Subject: Hexacopter to bring casualties out

We run medical and rescue cover for remote work sites, and we build our own field equipment. Some sites are an hour on foot from the nearest track. We want an uncrewed electric hexacopter that carries one casualty lying on a stretcher. We would build 30 a year.

The casualty with kit weighs 90 kg and needs 400 mm of clear height over the bed. With that load it must hover for at least 10 minutes. Landing places are small, so it may measure at most 4.5 m across with the rotors turning. Our shelters allow 1.6 m in height.

Ready to fly without the casualty, it may weigh 220 kg at most. We hoist it on and off the truck by one hook, with a DIN 82101 shackle of size 0.4.

The stretcher must come off for carrying and stay within 2.3 m by 0.9 m for our vehicles. Two people load it from one end, often 20 mm out of line, and it must not slide out by accident. Batteries are changed in the field without tools.

No single failed motor, battery or flight computer may bring it down. The crew must be able to stop all rotors from outside the rotor circle. It must take a touchdown at 0.5 m/s fully loaded, and work in rain, dust and heat up to 40 °C.

We have a general metal, wood and assembly shop. Regular suppliers do castings, forgings, extrusions, mouldings, rubber, printed parts, springs, gears, heat treatment and finishing. Nobody here lays up composites.

The designer's answer:

**What has to be lifted**

I set myself a budget of 170 kg ready to fly. Without composites the frame is aluminium and the rotors are wood, and my sum of the pieces comes nearer 195 kg, and the canopies over the stretcher add 4 kg. I therefore size everything for 195 + 90 = 285 kg, or 2,796 N, and check the drives and packs at the 310 kg of lift that the canopies ask for. Each arm lifts 466 N in hover.

Six single rotors would be simplest. Within 4.5 m they could be almost 1.5 m across. But if one stops, the opposite one must be throttled back to keep the craft level, and four rotors then lift 699 N each. With two rotors on each arm, the survivor has 466 N to carry and the other arms can help. So I put a contra-rotating pair on every arm, 1,150 mm in diameter and 1,350 mm from the centre. Neighbouring tips pass 200 mm apart and the swept width is 3,850 mm.

I estimate that a pair hovers at 2,600 and 2,800 rpm on 14 N m each, and lifts 850 N at 25 N m. Six pairs then give 5,100 N, 1.8 times the loaded weight. At 310 kg hover asks 507 N of a pair, so about 2,700 and 2,900 rpm on 15 N m each, and 5,100 N is 1.7 times the lift. An outrunner rated at 17 N m with a 25 N m peak drives each rotor directly. At 50 rpm per volt and 88.8 V it would run free at 4,440 rpm, above the 3,750 rpm that I need, so a gearbox would add only weight and wear. Two 6004 bearings carry each shaft. Their static rating of about 5 kN is some ten times one rotor's thrust.

Six packs of 88.8 V and 27 Ah hold 14.4 kWh. In hover the twelve controllers draw 12 × 51 A × 88.8 V = 54 kW, so ten minutes take 9.1 kWh. At 310 kg they draw 12 × 58 A × 88.8 V = 62 kW, and ten minutes take 10.3 kWh.

**Carrying 850 N at the end of an arm**

If the arms ran straight into the hub, each would bring 850 N × 0.99 m = 843 N m to its wall. Through a 44 mm high spoke that is a couple of 19 kN, or about 220 MPa over a 44 mm strip of 2 mm sheet. A weld in 5052 yields at about 80 MPa. So a ring, 520 to 578 mm from the centre at mid-span, joins the arms and takes most of the bending, and short spokes carry the hub inside it.

Each ring node joins two ring limbs, a spoke and an arm. Mitred tubes would put welds exactly there. I cast the node in A356 instead, as six equal segments with 3.5 mm walls. At 180 segments a year, sand casting suits, with one core for all six. It asks for 1.5° of draft and stock on the milled ends. Two cast ribs stand over each leg mount, and every segment is treated to T6, the four under which a leg is clamped with their saddles welded on, before the ring is closed midway between arms.

The arm is 70 mm square 6061 tube with a 2 mm wall, bonded over a 120 mm spigot with two M8 bolts. Bending is about 23 MPa at the spigot's end (850 N × 290 mm over 10,600 mm³). It is much the same at the air outlet, where the lever is shorter but 40 mm of the top and bottom walls is cut away. Square tube gives the controllers flat seats and lets their fins hang inside. A fan in the arm's nose blows between the fins, and the air leaves under two hoods.

The hub is bent 5052 sheet. A gusset behind each spoke passes its pull to the wide faces. I still estimate 87 MPa at that weld at full thrust, against about 120 in bending; 57 MPa of it is direct stress, against 80. This is the thinnest margin in the airframe, and it needs a load test.

**Rotors and motors**

The rotors are laminated beech, routed in one piece in two hands. Wood swells and dries, so spring washers keep the root clamped between two 7075 plates. A bonded bush centres it on the shaft's ground pilot, and a pin accepts only the correct hand, right side up. Bells and bases are turned from 6061, so bore and seats run true; shafts are 42CrMo4 with ground seats.

**Packs under the ring, wires inside the arms**

The six packs hang on the hub's wide faces, between the spokes. Each box is spot-welded sheet, stepped so that its door passes 3 mm under the ring. A pack slides into a floating socket and a spring bolt drops into it. The door then closes with a quarter-turn lock. Bolt and door each hold the pack without the other.

Three packs feed a copper ring for the upper motors and three feed one for the lower; a third ring is the common return. Each controller has its own 150 A fuse and 25 mm² pair through spoke, ring and arm. The two pairs in an arm lie opposite ways up, so their fields cancel at the compasses. Two converters supply separate 24 V rails, one for each flight computer. The contactors are held by two stop loops. The key, both buttons and the radio stop each break both loops, while one broken wire opens only one.

**The stretcher and the ground**

Lifting a loaded stretcher up into hooks would need both people under the craft. Sliding it in from one end lets them stay outside the landing gear. Two runners ride on acetal strips in channels whose upper flanges hold them down. Funnels at the mouths gather a runner about 25 mm aside or below. A self-closing catch and three pins lock it. Drawn out 900 mm, the stretcher stops on the catch with 450 mm of runner still in the guides; drawing the catch again frees it.

The legs are two bent loops of 45 × 2.5 mm tube, tied by rails and stays and heat treated after welding. They hardly spring, so each foot has a hollow polyurethane bumper whose webs buckle. I expect 8 mm of travel and 2.7 g at 0.5 m/s, which is 285 × 9.81 × 2.7 / 4 = 1,890 N a foot.

The stretcher's ends reach about 245 mm under the rotor discs. Left open, head and feet would feel the downwash, and a raised hand could reach the blades, about 0.6 m above the bed. So a canopy of 1.5 mm sheet covers each end. It is screwed to a hoop of 30 × 2 mm tube, which is welded to the legs before their heat treatment. In hover the wash of an end pair presses on it with at most 466 N / 1.04 m² = 450 Pa. On the 0.18 m² under the disc, with a fifth more for the suction below, that is 1.2 × 450 × 0.18 = 97 N. The two canopies thus cost 20 kg of lift besides their own 4 kg, and 285 + 4 + 20 = 309; I reckon with 310. How well they shelter the casualty, whether the sheet drums and how much ground they hide from the flight camera are to be tested.

For the hoist, four bent tubes meet over the hub in a turned head with a flattened, drilled stem. They stand on pegs in the top frame, so the lid comes off once four cross bolts and its own twelve screws are out.

**Building and servicing it**

Saddles are welded to their segments before heat treatment; hub and ring are then welded in a jig and painted. Arms, boxes and the finished landing gear follow. Controllers go in before the motors, and their leads are drawn through to the hub. Power distribution and the avionics deck drop in from above. The drives run without rotors first. Each rotor is then balanced, fitted and trimmed on its own motor.

**Check against the brief**

The model below still lacks one thing that I ask for here: the guard rail. No craft goes to a crew until it is on.

- Payload 90 kg: met on calculated lift, 5,100 N against 325 × 9.81 = 3,188 N with the rail; flight test to follow. Hover then takes 14 × 325 / 285 = 16 N m of the motors' rated 17, so their heating at 40 °C has to be measured; if it is too high, they need a larger stator. A heavier casualty is outside the rating.
- Clear height 400 mm: met, 410 mm under the canopies' hoops and 478 mm below the battery hinges with the doors shut.
- Hover 10 minutes: 12 expected without the canopies, using 75 % of the charge. With their weight and the wash on them 12 / (310 / 285)^1.5 = 10.6 are left. A 14 kg rail would leave 12 / (325 / 285)^1.5 = 9.9, so ten minutes would then take 76 % of the charge; to be tested.
- Width 4.5 m and height 1.6 m: met without the guard rail, 3.85 m and 1.365 m; the rail has (4,500 - 3,850) / 2 = 325 mm on each side.
- Mass 220 kg: open. I estimate 195 + 4 = 199 kg with the canopies, over my own budget, and the rail may take 14 of the 21 kg that are left; to be weighed with both fitted.
- Hoisting: the shackle's fit is met, with 13 mm flats and a 10.5 mm hole; the bridle's strength is to be proof tested.
- Stretcher 2.3 by 0.9 m: met, about 2.04 by 0.79 m.
- Loading 20 mm out of line: met aside and below, 25 mm; a runner that arrives too high must first be lowered onto its ramp. No accidental exit: met by the catch and three pins.
- Batteries without tools: met, since a wing knob opens the door, a finger lifts the bolt's lever and the socket mates blind.
- One failed motor: to be tested, since its partner works near peak torque and the craft must land soon. With the canopies that arm's share grows from 466 N to 310 × 9.81 / 6 = 507 N, and with a 14 kg rail to 325 × 9.81 / 6 = 531 N, so the other arms must help. One failed pack: the other two give 153 A each in hover, and 153 × (310 / 285)^1.5 = 174 A with the canopies, over their contactors' continuous 150 A, and full thrust would ask 415 A through 300 A fuses. So the flight computers limit the lift: they hold that bus to 2 × 150 = 300 A and shift the rest to the other bus's six rotors, whose packs then give about (4 × 174 - 300) / 3 = 132 A each; to be tested. One failed computer: the second has its own supply; to be tested.
- Stop from outside: met by radio. The rotors have no mechanical brake, so run-down time is to be tested.
- Touchdown at 0.5 m/s: to be tested at 310 kg, with rail and canopies. At 1 m/s I expect 5 g, which is hard on a patient.
- Rain, dust and 40 °C: to be tested. Only the bearings' lips seal the motors.

Two dangers remain in this layout. The rotors on either side pass only 1,350 × sin 60° - 575 - 395 = 199 mm outside the stretcher, within reach of a hand, and so are the blades past a canopy's edge; the waist strap must therefore go over both arms. The lower rotors turn only 0.8 m above the ground, so nobody approaches until they have stopped. Since someone may still stumble in, a guard rail must run round outside the tips, within the 4.5 m, and open only for loading, battery changes, the key under the hub and the hoist's hook. It may weigh 14 kg: that makes 310 + 14 × 1.07 = 325 kg of lift, all that five packs carry at 150 A each, 285 × ((300 / 306)^(2/3) + (450 / 306)^(2/3)) / 2 = 325 kg. These currents are estimates and leave no margin, so I must measure them before the rail is released; a higher draw asks for a lighter rail or larger contactors. How it is held beyond the tips, how it opens and how hard a push it bears have to be worked out; until then this protection is missed.

design.py (build123d, millimetres) builds the pieces and their assembly, and ends with product, the parts list, where each made piece names the folder of its shop programs. Its other words: bodies: what moves as one, the first standing still; joins: how the copies of a body hold; joints: a tree, each at 0 in the pose drawn; after: joints that move first; holds_by: the pair that keeps a setting, or hand, or load; stops: copies that meet at the end of a range; cables: drawn only; order: each copy with the way it comes from, and how far; show: about six seconds of the product at work; comes_out: pulls right out; carries: the load of its use; yearly: how many are made in a year; spec: the ratings, loads, sizes and flows of such a product; drives: what moves each axis; tools: tool points with their payload; balances: it walks, flies, swims or balances. Part 1 of 5:

FILE: design.py
"""Heavy-lift medical evacuation hexacopter: six arms, twelve coaxial rotors, one stretcher."""

import functools
from math import acos, atan2, cos, degrees, hypot, radians, sin, sqrt, tan

from build123d import *


ON_BASE = (Align.CENTER, Align.CENTER, Align.MIN)
UNDER_TOP = (Align.CENTER, Align.CENTER, Align.MAX)
CLEAR = {3: 3.4, 4: 4.5, 5: 5.5, 6: 6.6, 8: 9}
PITCH = {3: 0.5, 4: 0.7, 5: 0.8, 6: 1, 8: 1.25}
RIVET_NUT_D, RIVET_NUT_HEAD, RIVET_NUT_LENGTH = 6, 7, 10.5  # M4, countersunk
DRAFT = 0.6  # moulded pieces

# Layout
ARM_Z = 920
ROTOR_R = 1350
ARM_ANGLES = [60 * k for k in range(6)]
BLADE_BEARINGS = [118, 88, 106, 170, 45, 140, 121, 89, 109, 156, 33, 14]  # upper, lower, arm by arm

RING_IN, RING_OUT, RING_CORNER_R = 520, 578, 300
RING_WALL, RING_DRAFT = 3.5, 1.5
RIB_T, RIB_FILLET, RIB_JUNCTION, RIB_WINDOW_H, CABLE_WINDOW = 3, 3, 40, 34, 48  # inside the ring, over the leg saddles
RIBS = [(-90, 0, 135, 40, 60), (0, -60, 100, 32, 40)]  # from their junction: bearing, start, end, and the middle and length of a window
ARM_SIDE, ARM_EDGE_R = 70, 12
ARM_WALL = 2
ROOT_X = 940
# The spigot's flats are milled 0.3 under the measured bore of each lot of arm tube
SPIGOT_SIDE, SPIGOT_LENGTH, SPIGOT_NECK, SPIGOT_CAST, SPIGOT_CORE, SPIGOT_CORE_R = 65.7, 120, 14, 69.5, 57, 14.5
BACKING_T, BACKING_WIDTH, BACKING_BEND_R, BACKING_GAP, BACKING_PLAY = 2, 40, 7, 3, 0.2  # inside each splice
END_STOCK = 3  # on the casting's milled ends
ROOT_BOLTS, SLEEVE_D, SLEEVE_WALL, SLEEVE_HOLE = (35, 95), 12, 1.5, 12.1
SPOKE_SIDE, SPOKE_EDGE_R, FLARE_X, FLARE_R, FLARE_ANGLE = 44, 8, 470, 110, 60
MAST_X, MAST_ARM = 592, 2
DRAIN_D = 14
ANTENNA_X, ANTENNA_D, ANTENNA_H = 645, 56, 20  # under the ring

# Hub
HUB_FLAT, HUB_CORNER, HUB_Z = 325, 358, 725
HUB_WALL, HUB_BEND_R, FLOOR_T = 2, 3, 2.5
HUB_TOP = ARM_Z + SPOKE_SIDE / 2
FLOOR_Z = HUB_Z + FLOOR_T
GUSSET_T, GUSSET_REACH, GUSSET_TOE, GUSSET_DROP = 3, 40, 4, 5  # inside each corner, just under the spoke and clear of its cable entry
GUSSET_Z = ARM_Z - SPOKE_SIDE / 2 - GUSSET_DROP
PANEL_HOLE, PANEL_Z = 22.3, 855  # 22 mm control devices and M22 glands
FRAME_OUT, FRAME_IN, FRAME_T, FRAME_OUT_R, FRAME_IN_R = 338, 305, 6, 12, 200
FOAM_T, GASKET_IN, GASKET_WIDTH, LID_GAP = 6, 307, 12, 4  # spacers under the lid's screws leave the foam squeezed by a third
LID_FLAT, LID_DEPTH, LID_CORNER_R, LID_SCREW_AT = 341, 19, 14, (330, 95)
LID_NOTCH_WIDTH, LID_NOTCH_DROP = 48, 8  # in its skirt, over each spoke
LID_T, LID_EDGE_R, LID_DRAFT, LID_HOLE = 2.3, 5, 5, 6.5  # as formed from 2.5 sheet; the holes let the plastic grow
LID_Z = HUB_TOP + FRAME_T + LID_GAP
SPOKE_BORE = SPOKE_SIDE - 2 * RING_WALL
SPOKE_POWER_AT, SPOKE_SIGNAL_Y, PACK_LEAD_Y, CONVERTER_LEAD_DROP = (8, 10), 13.5, 22, 10  # where cables pass the hub's wall

# Bridle and mast
BRIDLE_ANGLES = (0, 60, 180, 240)
BRIDLE_R, BRIDLE_D, BRIDLE_KNEE_Z, BRIDLE_APEX_Z, BRIDLE_BEND_R = 360, 25, 1042, 1215, 55
BRIDLE_WALL, HEAD_SOCKET, HEAD_SOCKET_D, STEM_HOLE = 3, 27, 25.5, 12
HEAD_R, HEAD_BELOW, HEAD_BELT, HEAD_ABOVE, HEAD_NECK_R = 36, 29, 6, 24, 14
STEM_D, STEM_TIP, STEM_LENGTH, STEM_COLLAR_D, STEM_COLLAR, STEM_BLEND = 20, 3, 126, 26, 22, 8
STEM_PILOT_D, STEM_PILOT = 12, 10
SHACKLE_HOLE, SHACKLE_Z, SHACKLE_FLATS, SHACKLE_FLAT_LENGTH = 10.5, 106, 13, 34  # for a DIN 82101 shackle of size 0.4
PEG_D, PEG_LENGTH, PEG_COLLAR_D, PEG_COLLAR, PEG_PILOT_D, PEG_PILOT, PEG_HOLE_Z = 18, 38, 26, 13, 12, 5, 18
MAST_D, MAST_LENGTH = 45, 150
MAST_WALL, GROUND_T, GROUND_R, DOME_SCREW_R, DOME_WALL = 2, 2, 97, 89, 2.5
SATELLITE_SIDE, SATELLITE_Y, SPOKE_THIN_Y = 64, 34, 3  # two receivers, and their leads side by side in the spoke
DOME_R, DOME_TOP_R, DOME_H, DOME_EDGE_R = 100, 86, 100, 48
HEAD_FOOT_R = sqrt(HEAD_R**2 - HEAD_BELOW**2)
BRIDLE_FOOT_Z = HUB_TOP + FRAME_T + PEG_COLLAR
BRIDLE_SLOPE = degrees(atan2(BRIDLE_APEX_Z - BRIDLE_KNEE_Z, BRIDLE_R))

# Pod, about the rotor axis
PLATE_T, PLATE_R, POD_TAIL, POD_NOSE, NOSE_HALF, FLANK_ANGLE = 6, 73, -105, 86, 49, 18
POD_POST_SIDE, POD_POST_PROUD, POD_POST_XS, POD_POST_THREAD = 10, 0.5, (-78, 66), 13
WELD_LAND = 4.5  # kept free beside a post, for its 3 mm fillet welds
FLANK_SCREW_ZS, FLANK_SEAT = (17, 0), 3  # of the lamp housing and of the cover
DOWEL_X, DOWEL_D, DOWEL_LENGTH = 76, 6, 10
PILOT_D, PILOT_H, PILOT_PLAY, PLATE_BORE, BASE_SCREW_R, BASE_SINK_D = 50, 2, 0.03, 37, 35, 13.6
VENT_R, VENT_WIDTH, VENT_SPAN = 50, 14, 50
COVER_INSET, COVER_WALL, COVER_GAP = 1, 2.5, 0.2
LENS_X, LENS_LENGTH, LENS_HEIGHT, LENS_T = -44, 74, 22, 2
LAMP_X, LAMP_LENGTH, LAMP_HEIGHT, LAMP_DEPTH, LAMP_PLUG_Y, BOARD_T = -30, 46, 30, 7.4, -10, 1.6
BEZEL_T, DUCT_LENGTH, DUCT_SIDE = 3, 49, 65.6
FAN_X, FAN_SIDE, FAN_DEPTH, FAN_CORNER_R, FAN_BORE, FAN_SCREW, FAN_LEAD_SLOT = 49, 60, 25, 5, 57, 25, 22  # a 60 mm fan, screws on a 50 mm square
ESC_X, ESC_WINDOW, ESC_WINDOW_R, ESC_SCREW_X, ESC_FLANGE_T = -9, (90, 42), 6, 53, 3
ESC_CASE, ESC_BODY, ESC_FINS, ESC_FIN_PITCH, ESC_FIN_DEPTH = (66, 50, 18), (88, 40, 8), 13, 3.1, 25.5
ESC_GLAND_D, ESC_GLAND_LENGTH, ESC_POWER_DEPTH, ESC_SIGNAL_DEPTH = 14, 14, 11, 17  # where its leads are potted in
PHASE_XS, PHASE_SCREW_Z, PHASE_LEDGE, PHASE_POCKET = (-15, 0, 15), -8, 10, (11.4, 36)  # the controller's three terminals
LUG_COVER, LUG_COVER_SCREW, LUG_COVER_THREAD = (62, 50, 2.5), (25.5, -5), 8
BLOCK_X, BLOCK_LENGTH, BLOCK_WIDTH, BLOCK_TOP = -137, 62, 66, 70
BLOCK_RIM, BLOCK_WELL_Z, BLOCK_SCREW_X = 31.5, 37.5, 23
OUTLET, HOOD_SLOTS, HOOD_SLOT_WIDTH, HOOD_SLOT_PITCH = (30, 40), 3, 6, 11  # where the fan's air leaves the arm
ARM_LENGTH = ROTOR_R + POD_NOSE - ROOT_X
POD_POST_H = ARM_SIDE + 2 * POD_POST_PROUD
POD_POSTS = [(x, (ARM_SIDE + POD_POST_SIDE) / 2) for x in POD_POST_XS]
MOTOR_Z = POD_POST_H / 2 + PLATE_T

# Motor, from the face of its plate
MOTOR_R, FLANGE_T, BELL_BOTTOM, BELL_TOP, BELL_EDGE_R, BELL_PAD_R, BELL_PAD = 69, 3, 6, 56, 6, 24, 59
BELL_SEAM_Z, BELL_SEAM_WIDTH, BELL_SEAM_DEPTH = 41, 1.5, 0.5
BOSS_R, BOSS_H, SEAT_R, SEAT_FLAT, SEAT_TOP = 41, 12, 26, 25, 43
SCALLOP_R, SCALLOP_WIDTH, SCALLOP_SPAN = 38, 14, 44  # in the boss, between its screws
BEARING_BORE, BEARING_D, BEARING_W, BEARING_ZS = 20, 42, 12, (-2, 29)  # 6004, sealed, clearance C4
# The outer rings go into the heated base with retaining compound; their fit alone lasts to 80 C
BEARING_GRIP, JOURNAL_GRIP, BELL_GRIP, RELIEF_W, RELIEF_DEPTH = 0.03, 0.01, 0.03, 1.1, 0.3  # interferences: N7, k5, bell
STACK_Z, STACK_H, STATOR_R, SLOTS, MAGNETS, AIR_GAP = 16, 28, 60, 36, 42, 0.7
BELL_BORE_R, BELL_STEP_R, BELL_STEP_Z, BELL_ROOF = 67, 64, 45, 52
BELL_VENT_R, BELL_VENT_WIDTH, BELL_VENT_SPAN = 47, 14, 30
SHAFT_END, SHAFT_THREAD, SHOULDER_D, END_WASHER_T = -1.5, 11, 25, 3.5
SHAFT_FLANGE_D, SHAFT_FLANGE_Z, SHAFT_PILOT_D, SHAFT_TOP, HUB_SCREW_R = 44, 46, 14, 76, 16
SPACER_BORE, SPACER_D, INNER_SPACER_BORE, BELL_LEAD_IN = 38, 41.9, 20.1, 0.7
SPACER_H = BEARING_ZS[1] - BEARING_ZS[0] - BEARING_W

ROOT_LENGTH, ROOT_WIDTH, ROOT_T, CLAMP_END_R, CLAMP_T = 128, 48, 22, 14, 4
ROOT_BORE, BLADE_DROP, BLADE_LAND, BLADE_CAMBER = 18.1, 4.5, 1.5, 0.045
BUSH_D, BUSH_LENGTH, BUSH_PLAY, BUSH_EDGE = 18, 29, 0.02, 0.5  # it centres rotor and clamp plates on the shaft's ground pilot
# Balance, in g mm. A rotor is sanded and lacquered on knife edges, on a mandrel through its bush, and a bell with its magnets and shaft is puttied on a
# balancing machine. Together they are then run on their own motor and trimmed to better than G6.3, which leaves 2 N at 3,750 rpm: along the blades
# by filing the two weights, which reach 130, and across them by washers under the hub screws
ROTOR_UNBALANCE, RUNNING_UNBALANCE = 80, 12
TRIM_X, TRIM_WEIGHT = 50, (16, 4.3, 2.5)
HAND_PIN_D, HAND_PIN_R, HAND_PIN_ANGLES = 4, 20.5, {1: 10, -1: 159}  # a pin in the bell takes only its own hand of rotor, right side up
SPRING_STACK = (11, 5.3, 5.6)  # four DIN 6796 washers in series, 6.2 high when free: they follow the wood as it swells and dries
# radius, leading edge, trailing edge, pitch angle, thickness, and how much of the root's square section is left.
# With 90 kg aboard and the canopies on, a pair hovers at 2,700 and 2,900 rpm on 15 N m; at the motors' 25 N m it lifts 850 N.
BLADE_ROWS = [(ROOT_LENGTH / 2, ROOT_WIDTH / 2, -ROOT_WIDTH / 2, 0, ROOT_T, 1), (78, 24, -25, 3, 21, 0.8), (96, 25, -31, 9.5, 18.5, 0.42),
              (120, 29, -43, 15.5, 16, 0.1), (155, 35, -64, 17.5, 14, 0), (195, 38, -76, 16.5, 13, 0), (240, 37, -69, 14.5, 12, 0),
              (300, 34, -58, 12, 10.5, 0), (360, 31, -49, 10, 9, 0), (420, 28, -41, 8.5, 7.5, 0), (480, 25, -33, 7, 6, 0),
              (540, 21, -27, 5.5, 4.5, 0), (575, 8, -25, 5, 3.5, 0)]

# Battery box, from the middle of its back's lower edge
BOX_R, BOX_Z, BOX_WIDTH, BOX_DEPTH, BOX_HEIGHT, BOX_LIP = 385, 695, 300, 148, 230, 16
BOX_T, BOX_BEND_R, BOX_STEP_X, BOX_STEP_Z, BOX_BROW_Z = 1.2, 1.5, 130, 183.5, 181
BACK_WINDOW, BACK_WINDOW_Y = (60, 100), 82  # lightening holes, which the neck closes
TOP_REACH, HAND_HOLE_X, HAND_HOLE_R, LOCK_Z, LOCK_D = 57, -47, 42, 166, 28
DOOR_FOOT, DOOR_TOP, DOOR_RETURN, FLOOR_DEPTH, DOOR_SWING = 3, 186.4, 15, 146, 140
HINGE_LENGTH, HINGE_KNUCKLES, HINGE_LEAF, HINGE_T, HINGE_R = 280, 7, 20, 1, 2.5
CAM_REACH, CAM_WIDTH, CAM_T, CAM_SQUARE, LOCK_SHAFT_D, LOCK_DEPTH = 26, 14, 3, 7, 12, 17.5
LOCK_FLATS, LOCK_PLAY = 20, 0.2  # the usual cut-out of a 22 mm cam lock, with two flats
BOLT_X, BOLT_INSET, BOLT_D, BOLT_REACH, BOLT_STROKE, BOLT_POCKET = 104, 8.5, 6, 4, 5, (7, 10, 5)  # the latch that holds a pack
BOLT_BODY, BOLT_SCREW, BOLT_LEVER = (32, 13, 12), 11, (38, 10, 2.5)
DOOR_SWITCH, DOOR_SWITCH_Z, DOOR_PLUNGER = (25, 8, 8), 176, 2.5
DOOR_PAD, DOOR_PADS = (40, 20), [(0, 136), (90, 32), (-90, 32)]
SOCKET_FLOAT, SOCKET_LEAD_IN = 1.5, 3  # more than the 0.8 a side that the box leaves the pack
SOCKET_PLAY = 0.4  # between its flange and the box's back, so that the screws never clamp it
SOCKET_Z, SOCKET_SIZE, SOCKET_FLANGE, SOCKET_FLANGE_T, SOCKET_NOSE, SOCKET_TAIL = 100, (70, 36), 16, 3, 20, 40
NECK_SIZE, NECK_WALL, NECK_DRAFT, NECK_BOLT, NECK_POST_D = (290, 130), 2, 1.2, (131, 45), 10
PACK_SIZE, PACK_X, PACK_LEAD_IN, BOX_WASHER = (136, 296, 154), 7.8, 6, (18, 6.4, 1.6)
PACK_RAIL_SIDE, PACK_RAIL_WALL, PACK_RAIL_LENGTH, PACK_RAIL_X, PACK_RAIL_Z = 15, 2, 115, 8, 156

BUS_RADII, BUS_HEIGHTS, BUS_WIDTH, BUS_T = (60, 90, 120), (38, 26, 14), 16, 6  # upper motors, lower motors, return
POWER_LUG, PHASE_LUG = (14, 3, 30, 10, 6.5), (11, 2, 22, 7, 5.3)  # palm's width and thickness, reach, barrel, hole
BUS_FIX_ANGLES, CARRIER_R, CARRIER_T, CARRIER_SCREW_R, CRADLE_R = (42, 78, 42), 146, 3, 139, 138
FUSE_Y, FUSE_D, FUSE_H, RETURN_ANGLE = 13, 17, 42, 18
CONTACTOR_R, CONTACTOR_SCREW_Y, CONVERTER_R, CONVERTER_SCREW_Y, KEY_R = 228, 36, 265, 50, 300
KEY_ANGLE, VENT_ANGLE, CONVERTER_ANGLES = 240, 60, (0, 180)
POST_R, POST_ANGLE, POST_H, DECK_R, DECK_T, DECK_HOLE_R, DECK_HOLE_D = 190, -14, 120, 205, 2, 128, 18
HUB_BOARD_R, HUB_BOARD_BORE_R, BOARD_SCREW_R, BOARD_SCREW_ANGLE, BOARD_LIFT = 105, 56, 98, 22.5, 10
STANDOFF_M3_D, DAMPER_AT, DAMPER_H, TRAY_SIZE, TRAY_T, COMPUTER_X = 4.2, 28, 30, (140, 80), 2, 34
MODULE_R, MODULE_SCREW_Y, MODULE_ANGLES = 170, 40, (30, 90, 270, 150)  # backup battery, the two radios and the stop receiver
POWER_D, PHASE_D, SIGNAL_D, THIN_D, COAX_D = 9.5, 6.5, 4, 3, 2  # cables
PLUG_STEP, PLUG_BESIDE = 15, 5.5  # on the hub board's rim: degrees between plugs, half a pair's spacing
COMPUTER_PLUG, RECEIVER_PLUG, CONVERTER_PLUG = (88, 313), 160.5, -12  # radius and angle, angle, angle
DECK_Z = FLOOR_Z + POST_H
BUS_TOPS = [FLOOR_Z + height + BUS_T for height in BUS_HEIGHTS]
TRAY_Z = DECK_Z + DECK_T + DAMPER_H

# Landing gear: the corners of one leg from its clamp to the cross bar, and the radius of its bends
LEG_D, RAIL_D, STAY_D = 45, 40, 12
LEG_WALL, RAIL_WALL, STAY_WALL = 2.5, 1.5, 1.5
LEG_CORNERS = [(320, -503, 855), (455, -503, 855), (685, -602, 258), (705, -710, 13), (450, -520, 92)]
LEG_BEND_R = 100
UPPER_RAIL_Z, LOWER_RAIL_Y, CAMERA_X = 635, 450, 387
FLIGHT_CAMERA, FLIGHT_CAMERA_REACH = (50, 44, 44), 78  # outside the far rail
FOOT_DRAIN_D, FOOT_DRAIN_AT = 4, 8  # under each foot, past the end of its bend and of its shoe
LEAD_HOLE_D, WELD_VENT_D, RAIL_SINK, SENSOR_SCREW_X, COPE_STOCK = 10, 3, 0.4, 30, 3
CLAMP_X, CLAMP_LENGTH, CLAMP_WIDTH, CLAMP_SCREW, CLAMP_SPLIT, CAP_EAR, CAP_WALL = 358, 50, 90, (13, 36), 0.5, 11, 5
SADDLE_THREAD = 21  # blind, so that the ring's floor stays whole
SHOE_R, SHOE_LENGTH, SHOE_WIDTH, SHOE_SWEEP = 68, 124, 40, 62  # 30 high and not a thin pad, since legs of welded aluminium hardly spring
SHOE_SHIFT, SHOE_LIP, SHOE_SEAT, SHOE_SOLE, SHOE_WEB, SHOE_WEB_X, SHOE_WEB_LEAN = 3, 7, 2.5, 5, 6, 9, 27
STAY_YOKE_T, STAY_YOKE_FOOT, STAY_YOKE_LIMB, STAY_YOKE_KNEE, STAY_YOKE_H, STAY_YOKE_HEAD = 3, 200, 62, 110, 160, 44
NEAR_STAY_X, FAR_STAY_Z, BRACE_X, BRACE_Z = 370, 575, 350, 470
SIDE_STRAP_X, SIDE_STRAP_WIDTH, WEBBING_T = -198, 60, 1.5
CANOPY_X, CANOPY_Y, CANOPY_KNEE_X, CANOPY_BACK = 1030, 420, 705, 725  # clear of the battery doors' swing
CANOPY_D, CANOPY_WALL, CANOPY_BEND_R, CANOPY_SINK = 30, 2, 70, 0.45
CANOPY_T, CANOPY_FOLD_R, CANOPY_LIP, CANOPY_EDGE = 1.5, 2, 20, 12
CANOPY_SCREWS = [(x, s * y) for s in (1, -1) for x, y in ((765, CANOPY_Y), (920, CANOPY_Y), (CANOPY_X, 300), (CANOPY_X, 100))]

# Cradle and stretcher
GUIDE_Y, GUIDE_HEIGHT, GUIDE_FLANGE, GUIDE_WALL, GUIDE_LENGTH, GUIDE_PLAY = 230, 35, 20, 4, 1100, 1.5
FUNNEL_LENGTH, FUNNEL_FLARE, FUNNEL_RAMP, FUNNEL_WALL_H, FUNNEL_MOUTH, FUNNEL_T, FUNNEL_BEND_R = 95, 16, 15, 30, 70, 3, 4  # 25 aside and 25 down at the mouth
STRIP_LENGTH, STRIP_WIDTH, STRIP_T, STRIP_BEVEL, STRIP_SINK_D, STRIP_SCREW_X, STRIP_XS = 300, 15, 5, 60, 9.8, 100, (-400, 0, 400)
LATCH_X, LATCH_PIN, LATCH_HOLE, LATCH_SCREW, LATCH_STROKE, LATCH_REACH, LATCH_LEAD_Y = 490, 10, 10.5, 17, 12, 13, 320
CATCH_TRAVEL, CATCH_ROD, CATCH_KNOB_D, RUNNER_SENSOR_X, RUNNER_SENSOR_D = 900, 190, 30, 535, 8
RUNNER_SIZE, RUNNER_WALL, RUNNER_LENGTH, RUNNER_HOLE, RISER_SIDE = (30, 20), 2, 1600, 11.5, 12
CROSS_SIDE, CROSS_WALL, CROSS_PITCH, CROSS_COUNT = 25, 1.5, 300, 6
STOP_SIZE, PLUG_HEAD, PLUG_SHANK = (20, 20, 10), 8, 14
STRETCHER_X, STRETCHER_Y, STRETCHER_Z, STRETCHER_D, STRETCHER_BEND_R = 1000, 370, 174, 40, 90
STRETCHER_WALL, BED_T, TIE_WIDTH, TIE_LAP = 1.5, 1, 25, 25
BACK_BOARD, BACK_BOARD_SLOT, MAT_T = (1800, 480, 3), (220, 40), 25  # under the bed's cloth
BED_GAP, TIE_XS, TIE_YS = 18, (100, 360, 700, 880), (-200, 0, 200)
HANDLE_X, HANDLE_SPAN, HANDLE_RISE, HANDLE_D, HANDLE_SLEEVE = 570, 180, 60, 12, 30
# place along the stretcher, width, then the half width, middle and top of what lies under it
RESTRAINTS = {"Knee strap": (-560, 25, 170, 40, 374), "Waist strap": (35, 70, 200, 40, 459), "Head strap": (815, 55, 165, 0, 342)}
GUIDE_Z = LEG_CORNERS[-1][2] + LEG_D / 2
RUNNER_Z = GUIDE_Z + GUIDE_WALL + STRIP_T
LATCH_XS, LATCH_Z = (LATCH_X, LATCH_X - CATCH_TRAVEL), RUNNER_Z + RUNNER_SIZE[1] / 2
WEB_Y = GUIDE_Y + RUNNER_SIZE[0] / 2 + GUIDE_PLAY + GUIDE_WALL  # outer face of a guide
CROSS_XS = [CROSS_PITCH * (k - (CROSS_COUNT - 1) / 2) for k in range(CROSS_COUNT)]
BACK_BOARD_Z = RUNNER_Z + RUNNER_SIZE[1] + RISER_SIDE + CROSS_SIDE
BED_Z = BACK_BOARD_Z + BACK_BOARD[2] + MAT_T

# The casualty: place along the stretcher, half width, top
MANIKIN_Y = 40
MANIKIN_ROWS = [(-985, 70, 380), (-950, 115, 430), (-880, 135, 415), (-790, 145, 370), (-680, 155, 355), (-560, 165, 368), (-430, 185, 400),
                (-300, 195, 415), (-170, 198, 422), (-60, 195, 430), (35, 194, 446), (140, 200, 470), (260, 204, 462), (380, 196, 425),
                (455, 150, 385), (505, 80, 345)]
POUCH_AT, POUCH_SIZE = (-85, -175, 50), (120, 90, 130)
KIT_BAG_AT, KIT_BAG_SIZE, HEAD_ROLL_X, HEAD_ROLL_SIZE, HEAD_ROLL_PITCH = (305, -245), (340, 150, 225), 830, (230, 170, 130), 150


# ---------------------------------------------------------------- shared sketches and geometry

def polar(r, angle):
    return r * cos(radians(angle)), r * sin(radians(angle))


def corners(x, y):
    return [(x, y), (-x, y), (-x, -y), (x, -y)]


def turned(points):
    """A half section (radius, z) to revolve about Z."""
    with BuildSketch(Plane.XZ) as section:
        Polygon(*points, align=None)
    return section.sketch


def folded(points, thickness, radius, plane):
    """The section of a bent sheet, from the corners of its middle line."""
    with BuildSketch(plane) as section:
        with BuildLine():
            FilletPolyline(*points, radius=radius + thickness / 2)
        trace(line_width=thickness)
    return section.sketch


def hexagon(flat, radius, z=0):
    """A hexagon with its corners on the arms."""
    with BuildSketch(Plane.XY.offset(z)) as sketch:
        RegularPolygon(flat, 6, major_radius=False)
        fillet(sketch.vertices(), radius)
    return sketch.sketch


def arc_slots(radius, width, span, count, z=0):
    with BuildSketch(Plane.XY.offset(z)) as sketch:
        with PolarLocations(0, count):
            SlotArc(Edge.make_three_point_arc(polar(radius, -span / 2), (radius, 0), polar(radius, span / 2)), width)
    return sketch.sketch


def bends(points, radii):
    """Each bend of a tube through these corners: where it starts, its middle, where it ends, its centre, its angle."""
    points, found = [Vector(p) for p in points], []
    for before, corner, after, radius in zip(points, points[1:], points[2:], radii):
        into, out = (corner - before).normalized(), (after - corner).normalized()
        angle = acos(into.dot(out))
        reach, inward = radius * tan(angle / 2), (out - into).normalized()
        centre = corner + inward * (radius / cos(angle / 2))
        found.append((corner - into * reach, centre - inward * radius, corner + out * reach, centre, degrees(angle)))
    return found


def bent_tube(points, radii, d, wall):
    with BuildPart() as tube:
        with BuildLine() as path:
            last = points[0]
            for start, middle, end, _, _ in bends(points, radii):
                Line(last, start)
                ThreePointArc(start, middle, end)
                last = end
            Line(last, points[-1])
        with BuildSketch(Plane(points[0], z_dir=Vector(points[1]) - Vector(points[0]))):
            Circle(d / 2)
            Circle(d / 2 - wall, mode=Mode.SUBTRACT)
        sweep(path=path.wire())
    return tube.part


# ---------------------------------------------------------------- ring, hub and arms

def ring_plan(inset):
    """A sixth of the ring with its arm root, seen from above; it runs on past its three ends."""
    far = 2 * RING_OUT - ARM_SIDE
    hollow, sweep_r = Vector(*polar(far, 30)), far / 2 - ARM_SIDE / 2 + inset
    inner = Vector((RING_IN - RING_CORNER_R) / cos(radians(30)), 0)
    corner_end = inner + Vector(*polar(RING_CORNER_R + inset, 30))
    side_end = corner_end + Vector(*polar(190, 120))
    outer = [hollow + Vector(*polar(sweep_r, a)) for a in (270, 240, 203)]
    tip = (outer[0].X + 30, outer[0].Y)
    with BuildSketch() as plan:
        with BuildLine():
            Line(tip, outer[0])
            ThreePointArc(*outer)
            Polyline(outer[2], side_end, corner_end)
            mirror(about=Plane.XZ)
            ThreePointArc(corner_end, inner + Vector(RING_CORNER_R + inset, 0), (corner_end.X, -corner_end.Y))
            Line(tip, (tip[0], -tip[1]))
        make_face()
    return plan.sketch


def spoke_plan(inset):
    half, centre = SPOKE_SIDE / 2 - inset, Vector(FLARE_X, SPOKE_SIDE / 2 + FLARE_R)
    flare = [centre + Vector(*polar(FLARE_R + inset, 270 + FLARE_ANGLE * f)) for f in (0, 0.5, 1)]
    start = HUB_CORNER - 45
    with BuildSketch() as plan:
        with BuildLine():
            Line((start, half), flare[0])
            ThreePointArc(*flare)
            mirror(about=Plane.XZ)
            for x, y in ((start, half), (flare[2].X, flare[2].Y)):
                Line((x, y), (x, -y))
        make_face()
    return plan.sketch


@functools.cache
def ring_body(inset):
    """The ring's skin (inset 0) or the room inside it, drafted from the middle plane."""
    limbs = []
    for plan, side, edge in ((ring_plan(inset), ARM_SIDE, ARM_EDGE_R), (spoke_plan(inset), SPOKE_SIDE, SPOKE_EDGE_R)):
        with BuildPart() as half:
            extrude(plan, amount=side / 2 - inset, dir=(0, 0, 1))
            draft(half.faces().filter_by(Plane.XY, reverse=True), Plane.XY, RING_DRAFT)
            rim = half.faces().sort_by(Axis.Z)[-1].edges()
            fillet([e for e in rim if e.geom_type == GeomType.CIRCLE or abs(e.center().Y) > 1], edge - inset)
        limbs.append(half.part)
    with BuildPart() as body:
        add(limbs)
        mirror(about=Plane.XY)
    return body.part


def ring_wedge(stock, root):
    """What a segment keeps of the ring, between hub, splices and arm."""
    apex, reach = -2 * stock, 720
    with BuildSketch() as wedge:
        Polygon(*[(x, s * y) for s, run in ((-1, 1), (1, -1)) for x, y in
                  [(HUB_CORNER - stock, (HUB_CORNER - stock - apex) * tan(radians(30))), (reach, (reach - apex) * tan(radians(30))), (root, 200)][::run]], align=None)
    return wedge.sketch


def spigot_bar(start, end, side, lead_in=0):
    """A stretch of the spigot or of its core: a rounded square, drafted from the middle plane."""
    with BuildPart() as bar:
        with BuildSketch():
            with Locations((ROOT_X + (start + end) / 2, 0)):
                Rectangle(end - start, side)
        extrude(amount=side / 2, taper=RING_DRAFT)
        fillet(bar.faces().sort_by(Axis.Z)[-1].edges().filter_by(Axis.X), SPIGOT_CORE_R + (side - SPIGOT_CORE) / 2)
        if lead_in:
            chamfer(bar.faces().sort_by(Axis.X)[-1].edges().filter_by_position(Axis.Z, 1, side), lead_in)
        mirror(about=Plane.XY)
    return bar.part


def rib_section():
    top = ARM_SIDE / 2 - RING_WALL
    foot = RIB_T / 2 + top * tan(radians(RING_DRAFT))
    quarter = [(foot, top), (foot + 2 * RIB_FILLET, top), (foot + 2 * RIB_FILLET, top + 1)]
    half = [(x, -z) for x, z in reversed(quarter)] + [(RIB_T / 2, 0)] + quarter
    with BuildSketch() as section:
        Polygon(*half, *[(-x, -z) for x, z in half], align=None)
        fillet([v for v in section.vertices() if abs(abs(v.X) - foot) < 0.01], RIB_FILLET)
    return section.sketch


def ring_ribs():
    """The hard points: over a saddle, two ribs tie the floor to the ceiling and to both walls. They stand on both sides, so one core serves all six segments.
    A touchdown at 2.7 g with half as much drift leaves 92 MPa in them, where A356-T6 yields at 165."""
    junction, section = Rot(0, 0, -60) * Pos(CLAMP_X, CLAMP_Y + RIB_JUNCTION), rib_section()
    with BuildPart() as ribs:
        for bearing, start, end, middle, window in RIBS:
            frame = junction * Rot(0, 0, bearing)
            extrude(frame * (Plane.YZ.offset(start) * section), amount=end - start, dir=Plane(frame).x_dir)
            with BuildSketch(frame * Pos(middle, 0) * Rot(90, 0, 0)):
                SlotOverall(window, RIB_WINDOW_H)
            extrude(amount=RIB_T, both=True, mode=Mode.SUBTRACT)
        split(bisect_by=Plane.XZ)
        mirror(about=Plane.XZ)
        with BuildSketch(Plane.YZ):
            SlotOverall(CABLE_WINDOW, RIB_WINDOW_H)
        extrude(amount=ROOT_X, mode=Mode.SUBTRACT)
    return ribs.part


@functools.cache
def ring_room():
    with BuildPart() as room:
        add(ring_body(RING_WALL))
        with BuildSketch():
            Rectangle(2 * (ROOT_X - 4.5), 2 * ROOT_X)
        extrude(amount=ARM_SIDE, both=True, taper=RING_DRAFT, mode=Mode.INTERSECT)
        add(spigot_bar(-20, SPIGOT_LENGTH + 50, SPIGOT_CORE))
        add(ring_ribs(), mode=Mode.SUBTRACT)
    return room.part


def ring_casting():
    """A segment's outside as it leaves the sand; the neck behind the spigot lets the cutter run out."""
    with BuildPart() as casting:
        add(ring_body(0))
        extrude(ring_wedge(END_STOCK, ROOT_X), amount=ARM_SIDE, both=True, taper=RING_DRAFT, mode=Mode.INTERSECT)
        add([spigot_bar(-3, SPIGOT_NECK + 3, SPIGOT_CORE + 2 * RING_WALL), spigot_bar(SPIGOT_NECK, SPIGOT_LENGTH, SPIGOT_CAST, 3)])
    return casting.part


def make_ring_segment():
    with BuildPart() as segment:
        add(ring_casting())
        add(ring_room(), mode=Mode.SUBTRACT)
        extrude(ring_wedge(0, 2 * ROOT_X), amount=ARM_SIDE, both=True, mode=Mode.INTERSECT)
        with BuildSketch(Plane.YZ.offset(ROOT_X + 1)):  # four flats fit the arm
            Rectangle(2 * ARM_SIDE, 2 * ARM_SIDE)
            Rectangle(SPIGOT_SIDE, SPIGOT_SIDE, mode=Mode.SUBTRACT)
        extrude(amount=SPIGOT_LENGTH, mode=Mode.SUBTRACT)
        with Locations(*[(ROOT_X + x, 0) for x in ROOT_BOLTS]):
            Cylinder(SLEEVE_HOLE / 2, ARM_SIDE, mode=Mode.SUBTRACT)
        with Locations((MAST_X, 0)):  # drain, or the way in for an antenna's lead; the segment under the mast lies the other way up
            Cylinder(DRAIN_D / 2, ARM_SIDE, align=UNDER_TOP, mode=Mode.SUBTRACT)
    return segment.part


def backing_line():
    half, top = (RING_OUT - RING_IN - BACKING_T) / 2 - RING_WALL - BACKING_PLAY, (ARM_SIDE - BACKING_T) / 2 - RING_WALL
    shoulder = half - top * tan(radians(RING_DRAFT))
    return [(-half, BACKING_GAP / 2), (-shoulder, top), (shoulder, top), (half, BACKING_GAP / 2)]


def make_splice_backing():
    """Two of these, sprung against the cast walls and tacked, line up a splice and back its full-penetration weld."""
    with BuildPart() as backing:
        extrude(folded(backing_line(), BACKING_T, BACKING_BEND_R, Plane.XZ), amount=BACKING_WIDTH / 2, both=True)
    return backing.part


def make_root_sleeve():
    with BuildPart() as sleeve:
        Cylinder(SLEEVE_D / 2, SPIGOT_SIDE)
        Hole(SLEEVE_D / 2 - SLEEVE_WALL)
    return sleeve.part


def arm_holes():
    """Holes in the arm's top wall and its left wall, from the rotor axis: (x, d). The other two walls have them too."""
    top = [(DOWEL_X, DOWEL_D + 0.1)] + [(BLOCK_X + s * BLOCK_SCREW_X, RIVET_NUT_D) for s in (1, -1)] + [(ROOT_X - ROTOR_R + x, CLEAR[8]) for x in ROOT_BOLTS]
    return top, [(ESC_X + s * ESC_SCREW_X, RIVET_NUT_D) for s in (1, -1)]


def make_arm():
    top, side = arm_holes()
    with BuildPart() as arm:
        with BuildSketch(Plane.YZ.offset(POD_NOSE)):
            RectangleRounded(ARM_SIDE, ARM_SIDE, ARM_EDGE_R)
            RectangleRounded(ARM_SIDE - 2 * ARM_WALL, ARM_SIDE - 2 * ARM_WALL, ARM_EDGE_R - ARM_WALL, mode=Mode.SUBTRACT)
        extrude(amount=-ARM_LENGTH)
        for plane, x, size in ((Plane.XZ, ESC_X, ESC_WINDOW), (Plane.XY, BLOCK_X, OUTLET)):
            with BuildSketch(plane):
                with Locations((x, 0)):
                    RectangleRounded(*size, ESC_WINDOW_R)
            extrude(amount=ARM_SIDE, both=True, mode=Mode.SUBTRACT)
        for turn, holes in ((0, top), (90, side), (180, top), (270, side)):
            for x, d in holes:
                with Locations(Rot(turn, 0, 0) * Pos(x, 0, ARM_SIDE / 2)):
                    if d == RIVET_NUT_D:
                        CounterSinkHole(d / 2, RIVET_NUT_HEAD / 2, 2 * ARM_WALL, counter_sink_angle=90)
                    else:
                        Cylinder(d / 2, 2 * ARM_WALL, align=UNDER_TOP, mode=Mode.SUBTRACT)
    return arm.part


def hub_corners(inset):
    """The twelve corners of the hub: wide faces for the boxes, narrow ones for the spokes."""
    reach = HUB_CORNER - inset
    half = 2 * (HUB_FLAT - inset - reach * cos(radians(30)))
    return [tuple(Vector(reach, s * half).rotate(Axis.Z, a))[:2] for a in ARM_ANGLES for s in (-1, 1)]


def hub_wall_line():
    middle, flat = hub_corners(HUB_WALL / 2), HUB_FLAT - HUB_WALL / 2
    return [(0, -flat), *middle[-2:], *middle[:4], (0, flat)]


def hub_wall_openings():
    """Cut-outs of a narrow and of a wide face, about the face's middle at floor level."""
    with BuildSketch() as narrow:
        with Locations((0, ARM_Z - FLOOR_Z)):
            RectangleRounded(SPOKE_BORE, SPOKE_BORE, 4)
        with Locations((0, PANEL_Z - FLOOR_Z)):
            Circle(PANEL_HOLE / 2)
    with BuildSketch() as wide:
        with Locations((0, BOX_Z + SOCKET_Z - FLOOR_Z)):
            RectangleRounded(*SOCKET_SIZE, 6)
            with Locations(*corners(*NECK_BOLT)):
                Circle(CLEAR[6] / 2)
    return narrow.sketch, wide.sketch


def make_hub_wall():
    narrow, wide = hub_wall_openings()
    with BuildPart() as wall:
        extrude(folded(hub_wall_line(), HUB_WALL, HUB_BEND_R, Plane.XY), amount=HUB_TOP - FLOOR_Z, dir=(0, 0, 1))
        for angle in range(-90, 91, 30):
            openings, reach = (wide, HUB_FLAT) if angle % 60 else (narrow, HUB_CORNER)
            extrude(Rot(0, 0, angle) * (Plane.YZ.offset(reach) * openings), amount=2 * HUB_WALL, both=True, mode=Mode.SUBTRACT)
    return wall.part


def make_spoke_gusset():
    """Welded on both sides into a corner of the hub, it hands the pull of a spoke's floor on to the two wide faces."""
    corner = Vector(hub_corners(HUB_WALL)[1])
    end = corner + Vector(polar(GUSSET_REACH, 120))
    half = [corner, end, end + Vector(polar(GUSSET_TOE, 210))]
    with BuildPart() as gusset:
        with BuildSketch() as blank:
            Polygon(*[(p.X, p.Y) for p in half], *[(p.X, -p.Y) for p in reversed(half)], align=None)
            fillet(blank.vertices().group_by(Axis.X)[-1], HUB_BEND_R)
        extrude(amount=GUSSET_T)
    return gusset.part


def pairs(radius, half, angles):
    """Two places across each of these directions."""
    return [tuple(Vector(radius, s * half).rotate(Axis.Z, a))[:2] for a in angles for s in (1, -1)]


def floor_studs():
    """Flush studs leave no open hole in the floor: for each kind, its size and its places."""
    return {"Contactor stud": (5, pairs(CONTACTOR_R, CONTACTOR_SCREW_Y, [a + 30 for a in ARM_ANGLES])),
            "Post stud": (5, [polar(POST_R, a + POST_ANGLE) for a in ARM_ANGLES]),
            "Converter stud": (4, pairs(CONVERTER_R, CONVERTER_SCREW_Y, CONVERTER_ANGLES)),
            "Carrier stud": (4, carrier_studs())}


def floor_holes():
    return [(*at, size) for size, spots in floor_studs().values() for at in spots]


def hub_floor_blank():
    with BuildSketch() as blank:
        Polygon(*hub_corners(HUB_WALL / 4), align=None)
        fillet(blank.vertices(), HUB_BEND_R + HUB_WALL)
        with Locations(polar(KEY_R, KEY_ANGLE), polar(KEY_R, VENT_ANGLE)):
            Circle(PANEL_HOLE / 2, mode=Mode.SUBTRACT)
    return blank.sketch


def drilled_plate(blank, thickness, holes):
    with BuildPart() as plate:
        extrude(blank, amount=thickness, dir=(0, 0, 1))
        for x, y, d in holes:
            with Locations((x, y, thickness)):
                Hole(d / 2)
    return plate.part


def make_hub_floor():
    return drilled_plate(hub_floor_blank(), FLOOR_T, floor_holes())


def lid_screws():
    """They stand outside the gasket and the hub's wall."""
    return pairs(*LID_SCREW_AT, [a + 30 for a in ARM_ANGLES])


def top_frame_threads():
    return [(*at, 5) for at in lid_screws()]


def top_frame_blank():
    with BuildSketch() as blank:
        add(hexagon(FRAME_OUT, FRAME_OUT_R))
        add(hexagon(FRAME_IN, FRAME_IN_R), mode=Mode.SUBTRACT)
        with Locations(*[polar(BRIDLE_R, a) for a in BRIDLE_ANGLES]):
            Circle(PEG_PILOT_D / 2 + 0.2, mode=Mode.SUBTRACT)
    return blank.sketch


def make_top_frame():
    return drilled_plate(top_frame_blank(), FRAME_T, top_frame_threads())


def make_lid_gasket():
    with BuildPart() as gasket:
        with BuildSketch():
            add(hexagon(GASKET_IN + GASKET_WIDTH, FRAME_IN_R + GASKET_WIDTH))
            add(hexagon(GASKET_IN, FRAME_IN_R), mode=Mode.SUBTRACT)
        extrude(amount=FOAM_T)
    return gasket.part


def lid_form(grow, depth):
    """The lid's inside (grow 0) or outside, down to depth under its ceiling."""
    with BuildPart() as form:
        extrude(hexagon(LID_FLAT + grow, LID_CORNER_R + grow, -depth), amount=depth + grow)
        draft(form.faces().filter_by(Plane.XY, reverse=True), Plane.XY, LID_DRAFT)
        fillet(form.faces().sort_by(Axis.Z)[-1].edges(), LID_EDGE_R + grow)
    return form.part


def lid_holes():
    return [(*at, LID_HOLE) for at in lid_screws()] + [(*polar(BRIDLE_R, a), PEG_COLLAR_D + 4) for a in BRIDLE_ANGLES]


def make_lid():
    with BuildPart() as lid:
        add(lid_form(LID_T, LID_DEPTH))
        add(lid_form(0, LID_DEPTH + 1), mode=Mode.SUBTRACT)
        with Locations((0, 0, -LID_NOTCH_DROP)), PolarLocations(0, 3, angular_range=180):
            Box(3 * LID_FLAT, LID_NOTCH_WIDTH, LID_DEPTH, align=UNDER_TOP, mode=Mode.SUBTRACT)
        for x, y, d in lid_holes():
            with Locations((x, y, LID_T)):
                Hole(d / 2, LID_T + 1)
    return lid.part


# ---------------------------------------------------------------- bridle and mast

def peg_profile():
    r, pilot, top = PEG_D / 2, PEG_PILOT_D / 2, PEG_COLLAR + PEG_LENGTH
    return [(0, -PEG_PILOT), (pilot - 0.7, -PEG_PILOT), (pilot, 0.7 - PEG_PILOT), (pilot, 0), (PEG_COLLAR_D / 2, 0),
            (PEG_COLLAR_D / 2, PEG_COLLAR), (r, PEG_COLLAR), (r, top - 2), (r - 2, top), (0, top)]


def make_bridle_peg():
    """Its leg has 0.5 of play all round, and so turns on the cross bolt instead of bending the peg."""
    with BuildPart() as peg:
        revolve(turned(peg_profile()), Axis.Z)
        with Locations((0, 0, PEG_COLLAR + PEG_HOLE_Z)):
            Cylinder(CLEAR[6] / 2, PEG_D + 2, rotation=(90, 0, 0), mode=Mode.SUBTRACT)
    return peg.part


def bridle_corners():
    run, rise = polar(HEAD_SOCKET, BRIDLE_SLOPE)
    return [(0, 0, 0), (0, 0, BRIDLE_KNEE_Z - BRIDLE_FOOT_Z), (run - BRIDLE_R, 0, BRIDLE_APEX_Z - rise - BRIDLE_FOOT_Z)]


def make_bridle_leg():
    with BuildPart() as leg:
        add(bent_tube(bridle_corners(), [BRIDLE_BEND_R], BRIDLE_D, BRIDLE_WALL))
        with Locations((0, 0, PEG_HOLE_Z)):
            Cylinder(CLEAR[6] / 2, BRIDLE_D + 2, rotation=(90, 0, 0), mode=Mode.SUBTRACT)
    return leg.part


def make_bridle_head():
    with BuildPart() as head:
        with BuildSketch(Plane.XZ):
            with BuildLine():
                RadiusArc((HEAD_FOOT_R, -HEAD_BELOW), (HEAD_R, 0), -HEAD_R)
                Polyline((HEAD_R, 0), (HEAD_R, HEAD_BELT), (HEAD_NECK_R, HEAD_ABOVE), (0, HEAD_ABOVE), (0, -HEAD_BELOW), (HEAD_FOOT_R, -HEAD_BELOW))
            make_face()
        revolve(axis=Axis.Z)
        with Locations((0, 0, HEAD_ABOVE)):
            Hole(STEM_PILOT_D / 2, STEM_HOLE)
        for angle in BRIDLE_ANGLES:
            with Locations(Rot(0, 0, angle) * Rot(0, 90 + BRIDLE_SLOPE, 0) * Pos(0, 0, HEAD_SOCKET)):
                Cylinder(HEAD_SOCKET_D / 2, HEAD_R, align=ON_BASE, mode=Mode.SUBTRACT)
    return head.part


def stem_profile():
    pilot, r, collar = STEM_PILOT_D / 2 - 0.05, STEM_D / 2, STEM_COLLAR_D / 2
    return [(0, -STEM_PILOT), (pilot - 0.5, -STEM_PILOT), (pilot, 0.5 - STEM_PILOT), (pilot, 0), (collar, 0), (collar, STEM_COLLAR), (r, STEM_COLLAR + STEM_BLEND),
            (r, STEM_LENGTH - STEM_TIP), (r - STEM_TIP, STEM_LENGTH), (0, STEM_LENGTH)]


def make_bridle_stem():
    with BuildPart() as stem:
        revolve(turned(stem_profile()), Axis.Z)
        with Locations((0, 0, STEM_LENGTH)), GridLocations(1, SHACKLE_FLATS + STEM_D, 1, 2):
            Box(STEM_D, STEM_D, SHACKLE_FLAT_LENGTH, align=UNDER_TOP, mode=Mode.SUBTRACT)
        with Locations((0, 0, SHACKLE_Z)):
            Cylinder(SHACKLE_HOLE / 2, STEM_D + 2, rotation=(90, 0, 0), mode=Mode.SUBTRACT)
    return stem.part


def make_mast():
    with BuildPart() as mast:
        Cylinder(MAST_D / 2, MAST_LENGTH, align=ON_BASE)
        Hole(MAST_D / 2 - MAST_WALL)
    return mast.part


def make_ground_plate():
    with BuildPart() as plate:
        Cylinder(GROUND_R, GROUND_T, align=ON_BASE)
        Hole(MAST_D / 2 - 8)
        with PolarLocations(DOME_SCREW_R, 3):
            Hole(2)
    return plate.part


def dome_body(inset, bottom):
    with BuildPart() as body:
        revolve(turned([(0, bottom), (DOME_R - inset, bottom), (DOME_R - inset, 15), (DOME_TOP_R - inset, DOME_H - inset), (0, DOME_H - inset)]), Axis.Z)
        fillet(body.faces().sort_by(Axis.Z)[-1].edges(), DOME_EDGE_R - inset)
    return body.part


def make_dome():
    with BuildPart() as dome:
        add(dome_body(0, -GROUND_T))
        add(dome_body(DOME_WALL, -GROUND_T - 1), mode=Mode.SUBTRACT)
        with PolarLocations(DOME_SCREW_R + 2, 3):
            Box(14, 10, 14, align=ON_BASE)
        with PolarLocations(DOME_SCREW_R, 3):
            Cylinder(1.4, 12, align=ON_BASE, mode=Mode.SUBTRACT)
    return dome.part


# ---------------------------------------------------------------- pod

FLANK = Rot(0, 0, FLANK_ANGLE)


def pod_plan(inset):
    """The pod from above: straight flanks that run into the motor's circle, and a square nose."""
    r, half = PLATE_R - inset, NOSE_HALF - inset
    tail = (r + POD_TAIL * sin(radians(FLANK_ANGLE))) / cos(radians(FLANK_ANGLE))
    touch, neck = polar(r, 90 + FLANK_ANGLE), (sqrt(r * r - half * half), half)
    with BuildSketch() as plan:
        with BuildLine():
            Polyline((POD_TAIL, 0), (POD_TAIL, tail), touch)
            ThreePointArc(touch, (0, r), neck)
            Polyline(neck, (POD_NOSE, half), (POD_NOSE, 0))
            mirror(about=Plane.XZ)
        make_face()
        fillet([v for v in plan.vertices() if abs(v.X - neck[0]) < 0.01], 8 + inset)
        fillet([v for v in plan.vertices() if abs(v.X - POD_TAIL) < 0.01 and abs(v.Y) > 1], 4 - inset)
    return plan.sketch


def motor_plate_blank():
    with BuildSketch() as blank:
        add(pod_plan(0))
        Circle(PLATE_BORE / 2, mode=Mode.SUBTRACT)
        add(arc_slots(VENT_R, VENT_WIDTH, VENT_SPAN, 4), mode=Mode.SUBTRACT)
    return blank.sketch


def make_motor_plate():
    with BuildPart() as plate:
        extrude(motor_plate_blank(), amount=PLATE_T, dir=(0, 0, -1))
        Hole(PILOT_D / 2 + PILOT_PLAY, PILOT_H)
        with Locations(*[(x, s * y) for x, y in POD_POSTS for s in (1, -1)]):
            Hole(CLEAR[5] / 2)
        with Locations((DOWEL_X, 0)):
            Hole(DOWEL_D / 2)
        with Locations(Pos(0, 0, -PLATE_T) * Rot(180, 0, 0)), PolarLocations(BASE_SCREW_R, 4, 45):
            CounterSinkHole(CLEAR[6] / 2, BASE_SINK_D / 2, counter_sink_angle=90)
    return plate.part

def make_pod_post():
    """Four are welded to the arm's sides and then milled level, so the plates' seats don't depend on the size of the tube."""
    with BuildPart() as post:
        Box(POD_POST_SIDE, POD_POST_SIDE, POD_POST_H)
        with Locations(*[Rot(turn, 0, 0) * Pos(0, 0, POD_POST_H / 2) for turn in (0, 180)]):
            Hole(2.5, POD_POST_THREAD)
        with Locations(*[Pos(0, 0, z) * Rot(90, 0, 0) for z in FLANK_SCREW_ZS]):
            Hole(1.5)
    return post.part


def flank_seat(n):
    """The outer face of the tail post (0) or the nose post (1), at the screw of the piece that lies on it; z runs outward."""
    return Pos(POD_POST_XS[n], ARM_SIDE / 2 + POD_POST_SIDE, FLANK_SCREW_ZS[n]) * Rot(-90, 0, 0)


def pod_side(way):
    """The room beside the arm between the plates, ahead of (1) or behind (-1) the flank's end."""
    with BuildSketch() as side:
        add(pod_plan(COVER_INSET))
        split(bisect_by=Plane.XZ.offset(-ARM_SIDE / 2 - COVER_GAP), keep=Keep.BOTTOM)
        with Locations(FLANK * Pos(-way * (100 - COVER_GAP), 0)):
            Rectangle(200, 300, mode=Mode.SUBTRACT)
    return side.sketch


def pod_cover_moulding():
    with BuildPart() as cover:
        with BuildSketch():
            add(pod_plan(COVER_INSET))
            add(pod_plan(COVER_INSET + COVER_WALL), mode=Mode.SUBTRACT)
            with Locations((POD_NOSE, 0)):
                Rectangle(2 * (COVER_WALL + COVER_GAP), 2 * NOSE_HALF)
                Rectangle(2 * COVER_GAP, 2 * NOSE_HALF, mode=Mode.SUBTRACT)
            add(pod_side(1), mode=Mode.INTERSECT)
            with Locations(FLANK * Pos(0, PLATE_R - COVER_INSET - COVER_WALL)):  # tongue under the lamp housing
                Polygon((-4, -3.2), (2.7, -3.2), (2.7, 0.5), (COVER_GAP, 0.5), (COVER_GAP, -1.2), (-4, -1.2), align=None)
        extrude(amount=POD_POST_H / 2 - COVER_GAP, dir=(0, 0, 1))
        draft(cover.faces().filter_by(Plane.XY, reverse=True), Plane.XY, DRAFT)
        mirror(about=Plane.XY)
        with Locations(flank_seat(1)):  # pad for the screw
            Box(POD_POST_SIDE, 6, FLANK_SEAT, align=ON_BASE)
    return cover.part


def make_pod_cover():
    with BuildPart() as cover:
        add(pod_cover_moulding())
        with Locations(flank_seat(1)):
            Cylinder(CLEAR[3] / 2, FLANK_SEAT, align=ON_BASE, mode=Mode.SUBTRACT)
    return cover.part


FLANK_FACE = FLANK * Pos(0, PLATE_R - COVER_INSET, 0) * Rot(-90, 0, 0)


def make_lamp_housing():
    wall = LENS_T + 1.5
    with BuildPart() as housing:
        extrude(pod_side(-1), amount=POD_POST_H / 2 - COVER_GAP, both=True)
        with Locations(FLANK_FACE * Pos(LAMP_X - LAMP_LENGTH / 2 - 2, 0, -wall)):
            Box(2 * LAMP_LENGTH, POD_POST_H, 60, align=(Align.MIN, Align.CENTER, Align.MAX), mode=Mode.SUBTRACT)
        with Locations(flank_seat(0) * Pos(-POD_POST_SIDE / 2 - COVER_GAP, 0)):  # room for the post and the controller's flange
            Box(3 * POD_POST_SIDE, 2 * POD_POST_H, POD_POST_SIDE, align=(Align.MIN, Align.CENTER, Align.MAX), mode=Mode.SUBTRACT)
        with Locations(flank_seat(0) * Pos(-POD_POST_SIDE / 2, 0, -POD_POST_SIDE)):  # and for the post's weld
            Box(2 * WELD_LAND, 2 * POD_POST_H, 2 * WELD_LAND, mode=Mode.SUBTRACT)
        with Locations(*[FLANK_FACE * Pos(LAMP_X, s * (LAMP_HEIGHT / 2 - 1), -1) for s in (1, -1)]):
            Box(LAMP_LENGTH, 4, LAMP_DEPTH - 1, align=UNDER_TOP)
        with BuildSketch(FLANK_FACE * Pos(LENS_X, 0)):
            RectangleRounded(LENS_LENGTH + 0.4, LENS_HEIGHT + 0.4, 3.2)
        extrude(amount=-LENS_T, mode=Mode.SUBTRACT)
        with BuildSketch(FLANK_FACE * Pos(LAMP_X, 0)):
            RectangleRounded(LAMP_LENGTH - 4, LENS_HEIGHT - 6, 2)
        extrude(amount=-wall, mode=Mode.SUBTRACT)
        with Locations(flank_seat(0) * Pos(0, 0, 2 * FLANK_SEAT + 1)):
            CounterBoreHole(CLEAR[3] / 2, 3.2, FLANK_SEAT + 1, 2 * FLANK_SEAT + 1)
    return housing.part


def make_lamp_lens():
    with BuildPart() as lens:
        with BuildSketch():
            RectangleRounded(LENS_LENGTH, LENS_HEIGHT, 3)
        extrude(amount=LENS_T)
    return lens.part


def make_lamp_board():
    with BuildPart() as board:
        Box(LAMP_LENGTH, LAMP_HEIGHT, BOARD_T, align=ON_BASE)
    return board.part


def make_nose_duct():
    """It holds the fan, and ends in a nozzle that leads the air between the fins of both controllers."""
    seat, fins = Plane.YZ.offset(FAN_X - POD_NOSE), ESC_BODY[1] / 2
    with BuildPart() as nozzle:
        with BuildSketch(seat):
            Circle(FAN_BORE / 2)
        extrude(amount=-DUCT_LENGTH)
        with BuildSketch(Plane.XZ):
            Polygon((seat.origin.X, FAN_SIDE / 2), (-DUCT_LENGTH, fins), (-DUCT_LENGTH, -fins), (seat.origin.X, -FAN_SIDE / 2), align=None)
        extrude(amount=FAN_SIDE, both=True, mode=Mode.INTERSECT)
    with BuildPart() as duct:
        with BuildSketch(Plane.YZ):
            RectangleRounded(2 * NOSE_HALF, 2 * MOTOR_Z, 4)
        extrude(amount=BEZEL_T)
        with BuildSketch(Plane.YZ):
            RectangleRounded(DUCT_SIDE, DUCT_SIDE, ARM_EDGE_R - ARM_WALL)
        extrude(amount=-DUCT_LENGTH)
        chamfer(duct.faces().sort_by(Axis.X)[0].edges(), 1)
        with BuildSketch(seat):
            RectangleRounded(FAN_SIDE + 0.4, FAN_SIDE + 0.4, FAN_CORNER_R + 0.2)
        extrude(amount=DUCT_LENGTH, mode=Mode.SUBTRACT)
        add(nozzle.part, mode=Mode.SUBTRACT)
        with BuildSketch(seat):  # room for the controllers' rivet nuts and the fan's leads
            Rectangle(2 * DUCT_SIDE, FAN_LEAD_SLOT)
        extrude(amount=-DUCT_LENGTH, mode=Mode.SUBTRACT)
        with Locations(seat), Locations(*corners(FAN_SCREW, FAN_SCREW)):
            Hole(1.3, 9)
        with Locations((DOWEL_X - POD_NOSE, 0)):
            Cylinder(DOWEL_D / 2 + 0.15, ARM_SIDE, mode=Mode.SUBTRACT)
    return duct.part


def hood_dome(inset):
    with BuildPart() as dome:
        with BuildSketch(Plane.XY.offset(BLOCK_RIM)):
            RectangleRounded(BLOCK_LENGTH - 2 * inset, BLOCK_WIDTH - 2 * inset, 14 - inset)
        extrude(amount=BLOCK_TOP - BLOCK_RIM - inset, taper=DRAFT)
        fillet(dome.faces().sort_by(Axis.Z)[-1].edges(), 6 - inset)
    return dome.part


def screw_wells(grow):
    """The wells that the hood's two screws sit in (grow 0), or these with their walls."""
    with BuildPart() as wells:
        with BuildSketch(Plane.XY.offset(BLOCK_WELL_Z - 3 * grow)):
            with GridLocations(2 * BLOCK_SCREW_X + 1 + 2 * grow, 1, 2, 1):
                RectangleRounded(9 + 4 * grow, 8 + 2 * grow, 3 + grow)
        extrude(amount=BLOCK_TOP, taper=-DRAFT)
    return wells.part


def hood_room():
    """The hollow of the hood, with the arm under it and the slots in both sides; these reach the roof, so the lower hood drains."""
    with BuildPart() as room:
        add(hood_dome(COVER_WALL))
        with BuildSketch(Plane.XY.offset(BLOCK_TOP - COVER_WALL)):
            with GridLocations(HOOD_SLOT_PITCH, 1, HOOD_SLOTS, 1):
                Rectangle(HOOD_SLOT_WIDTH, BLOCK_WIDTH + 10)
        extrude(amount=BLOCK_RIM + COVER_WALL - BLOCK_TOP, taper=-3 * DRAFT)
        add(screw_wells(2), mode=Mode.SUBTRACT)
        with BuildSketch(Plane.YZ):
            RectangleRounded(ARM_SIDE, ARM_SIDE, ARM_EDGE_R)
        extrude(amount=BLOCK_LENGTH, both=True)
    return room.part


def make_air_hood():
    with BuildPart() as hood:
        add(hood_dome(0))
        add([hood_room(), screw_wells(0)], mode=Mode.SUBTRACT)
        with GridLocations(2 * BLOCK_SCREW_X, 1, 2, 1):
            Cylinder(CLEAR[4] / 2, BLOCK_TOP, align=ON_BASE, mode=Mode.SUBTRACT)
    return hood.part
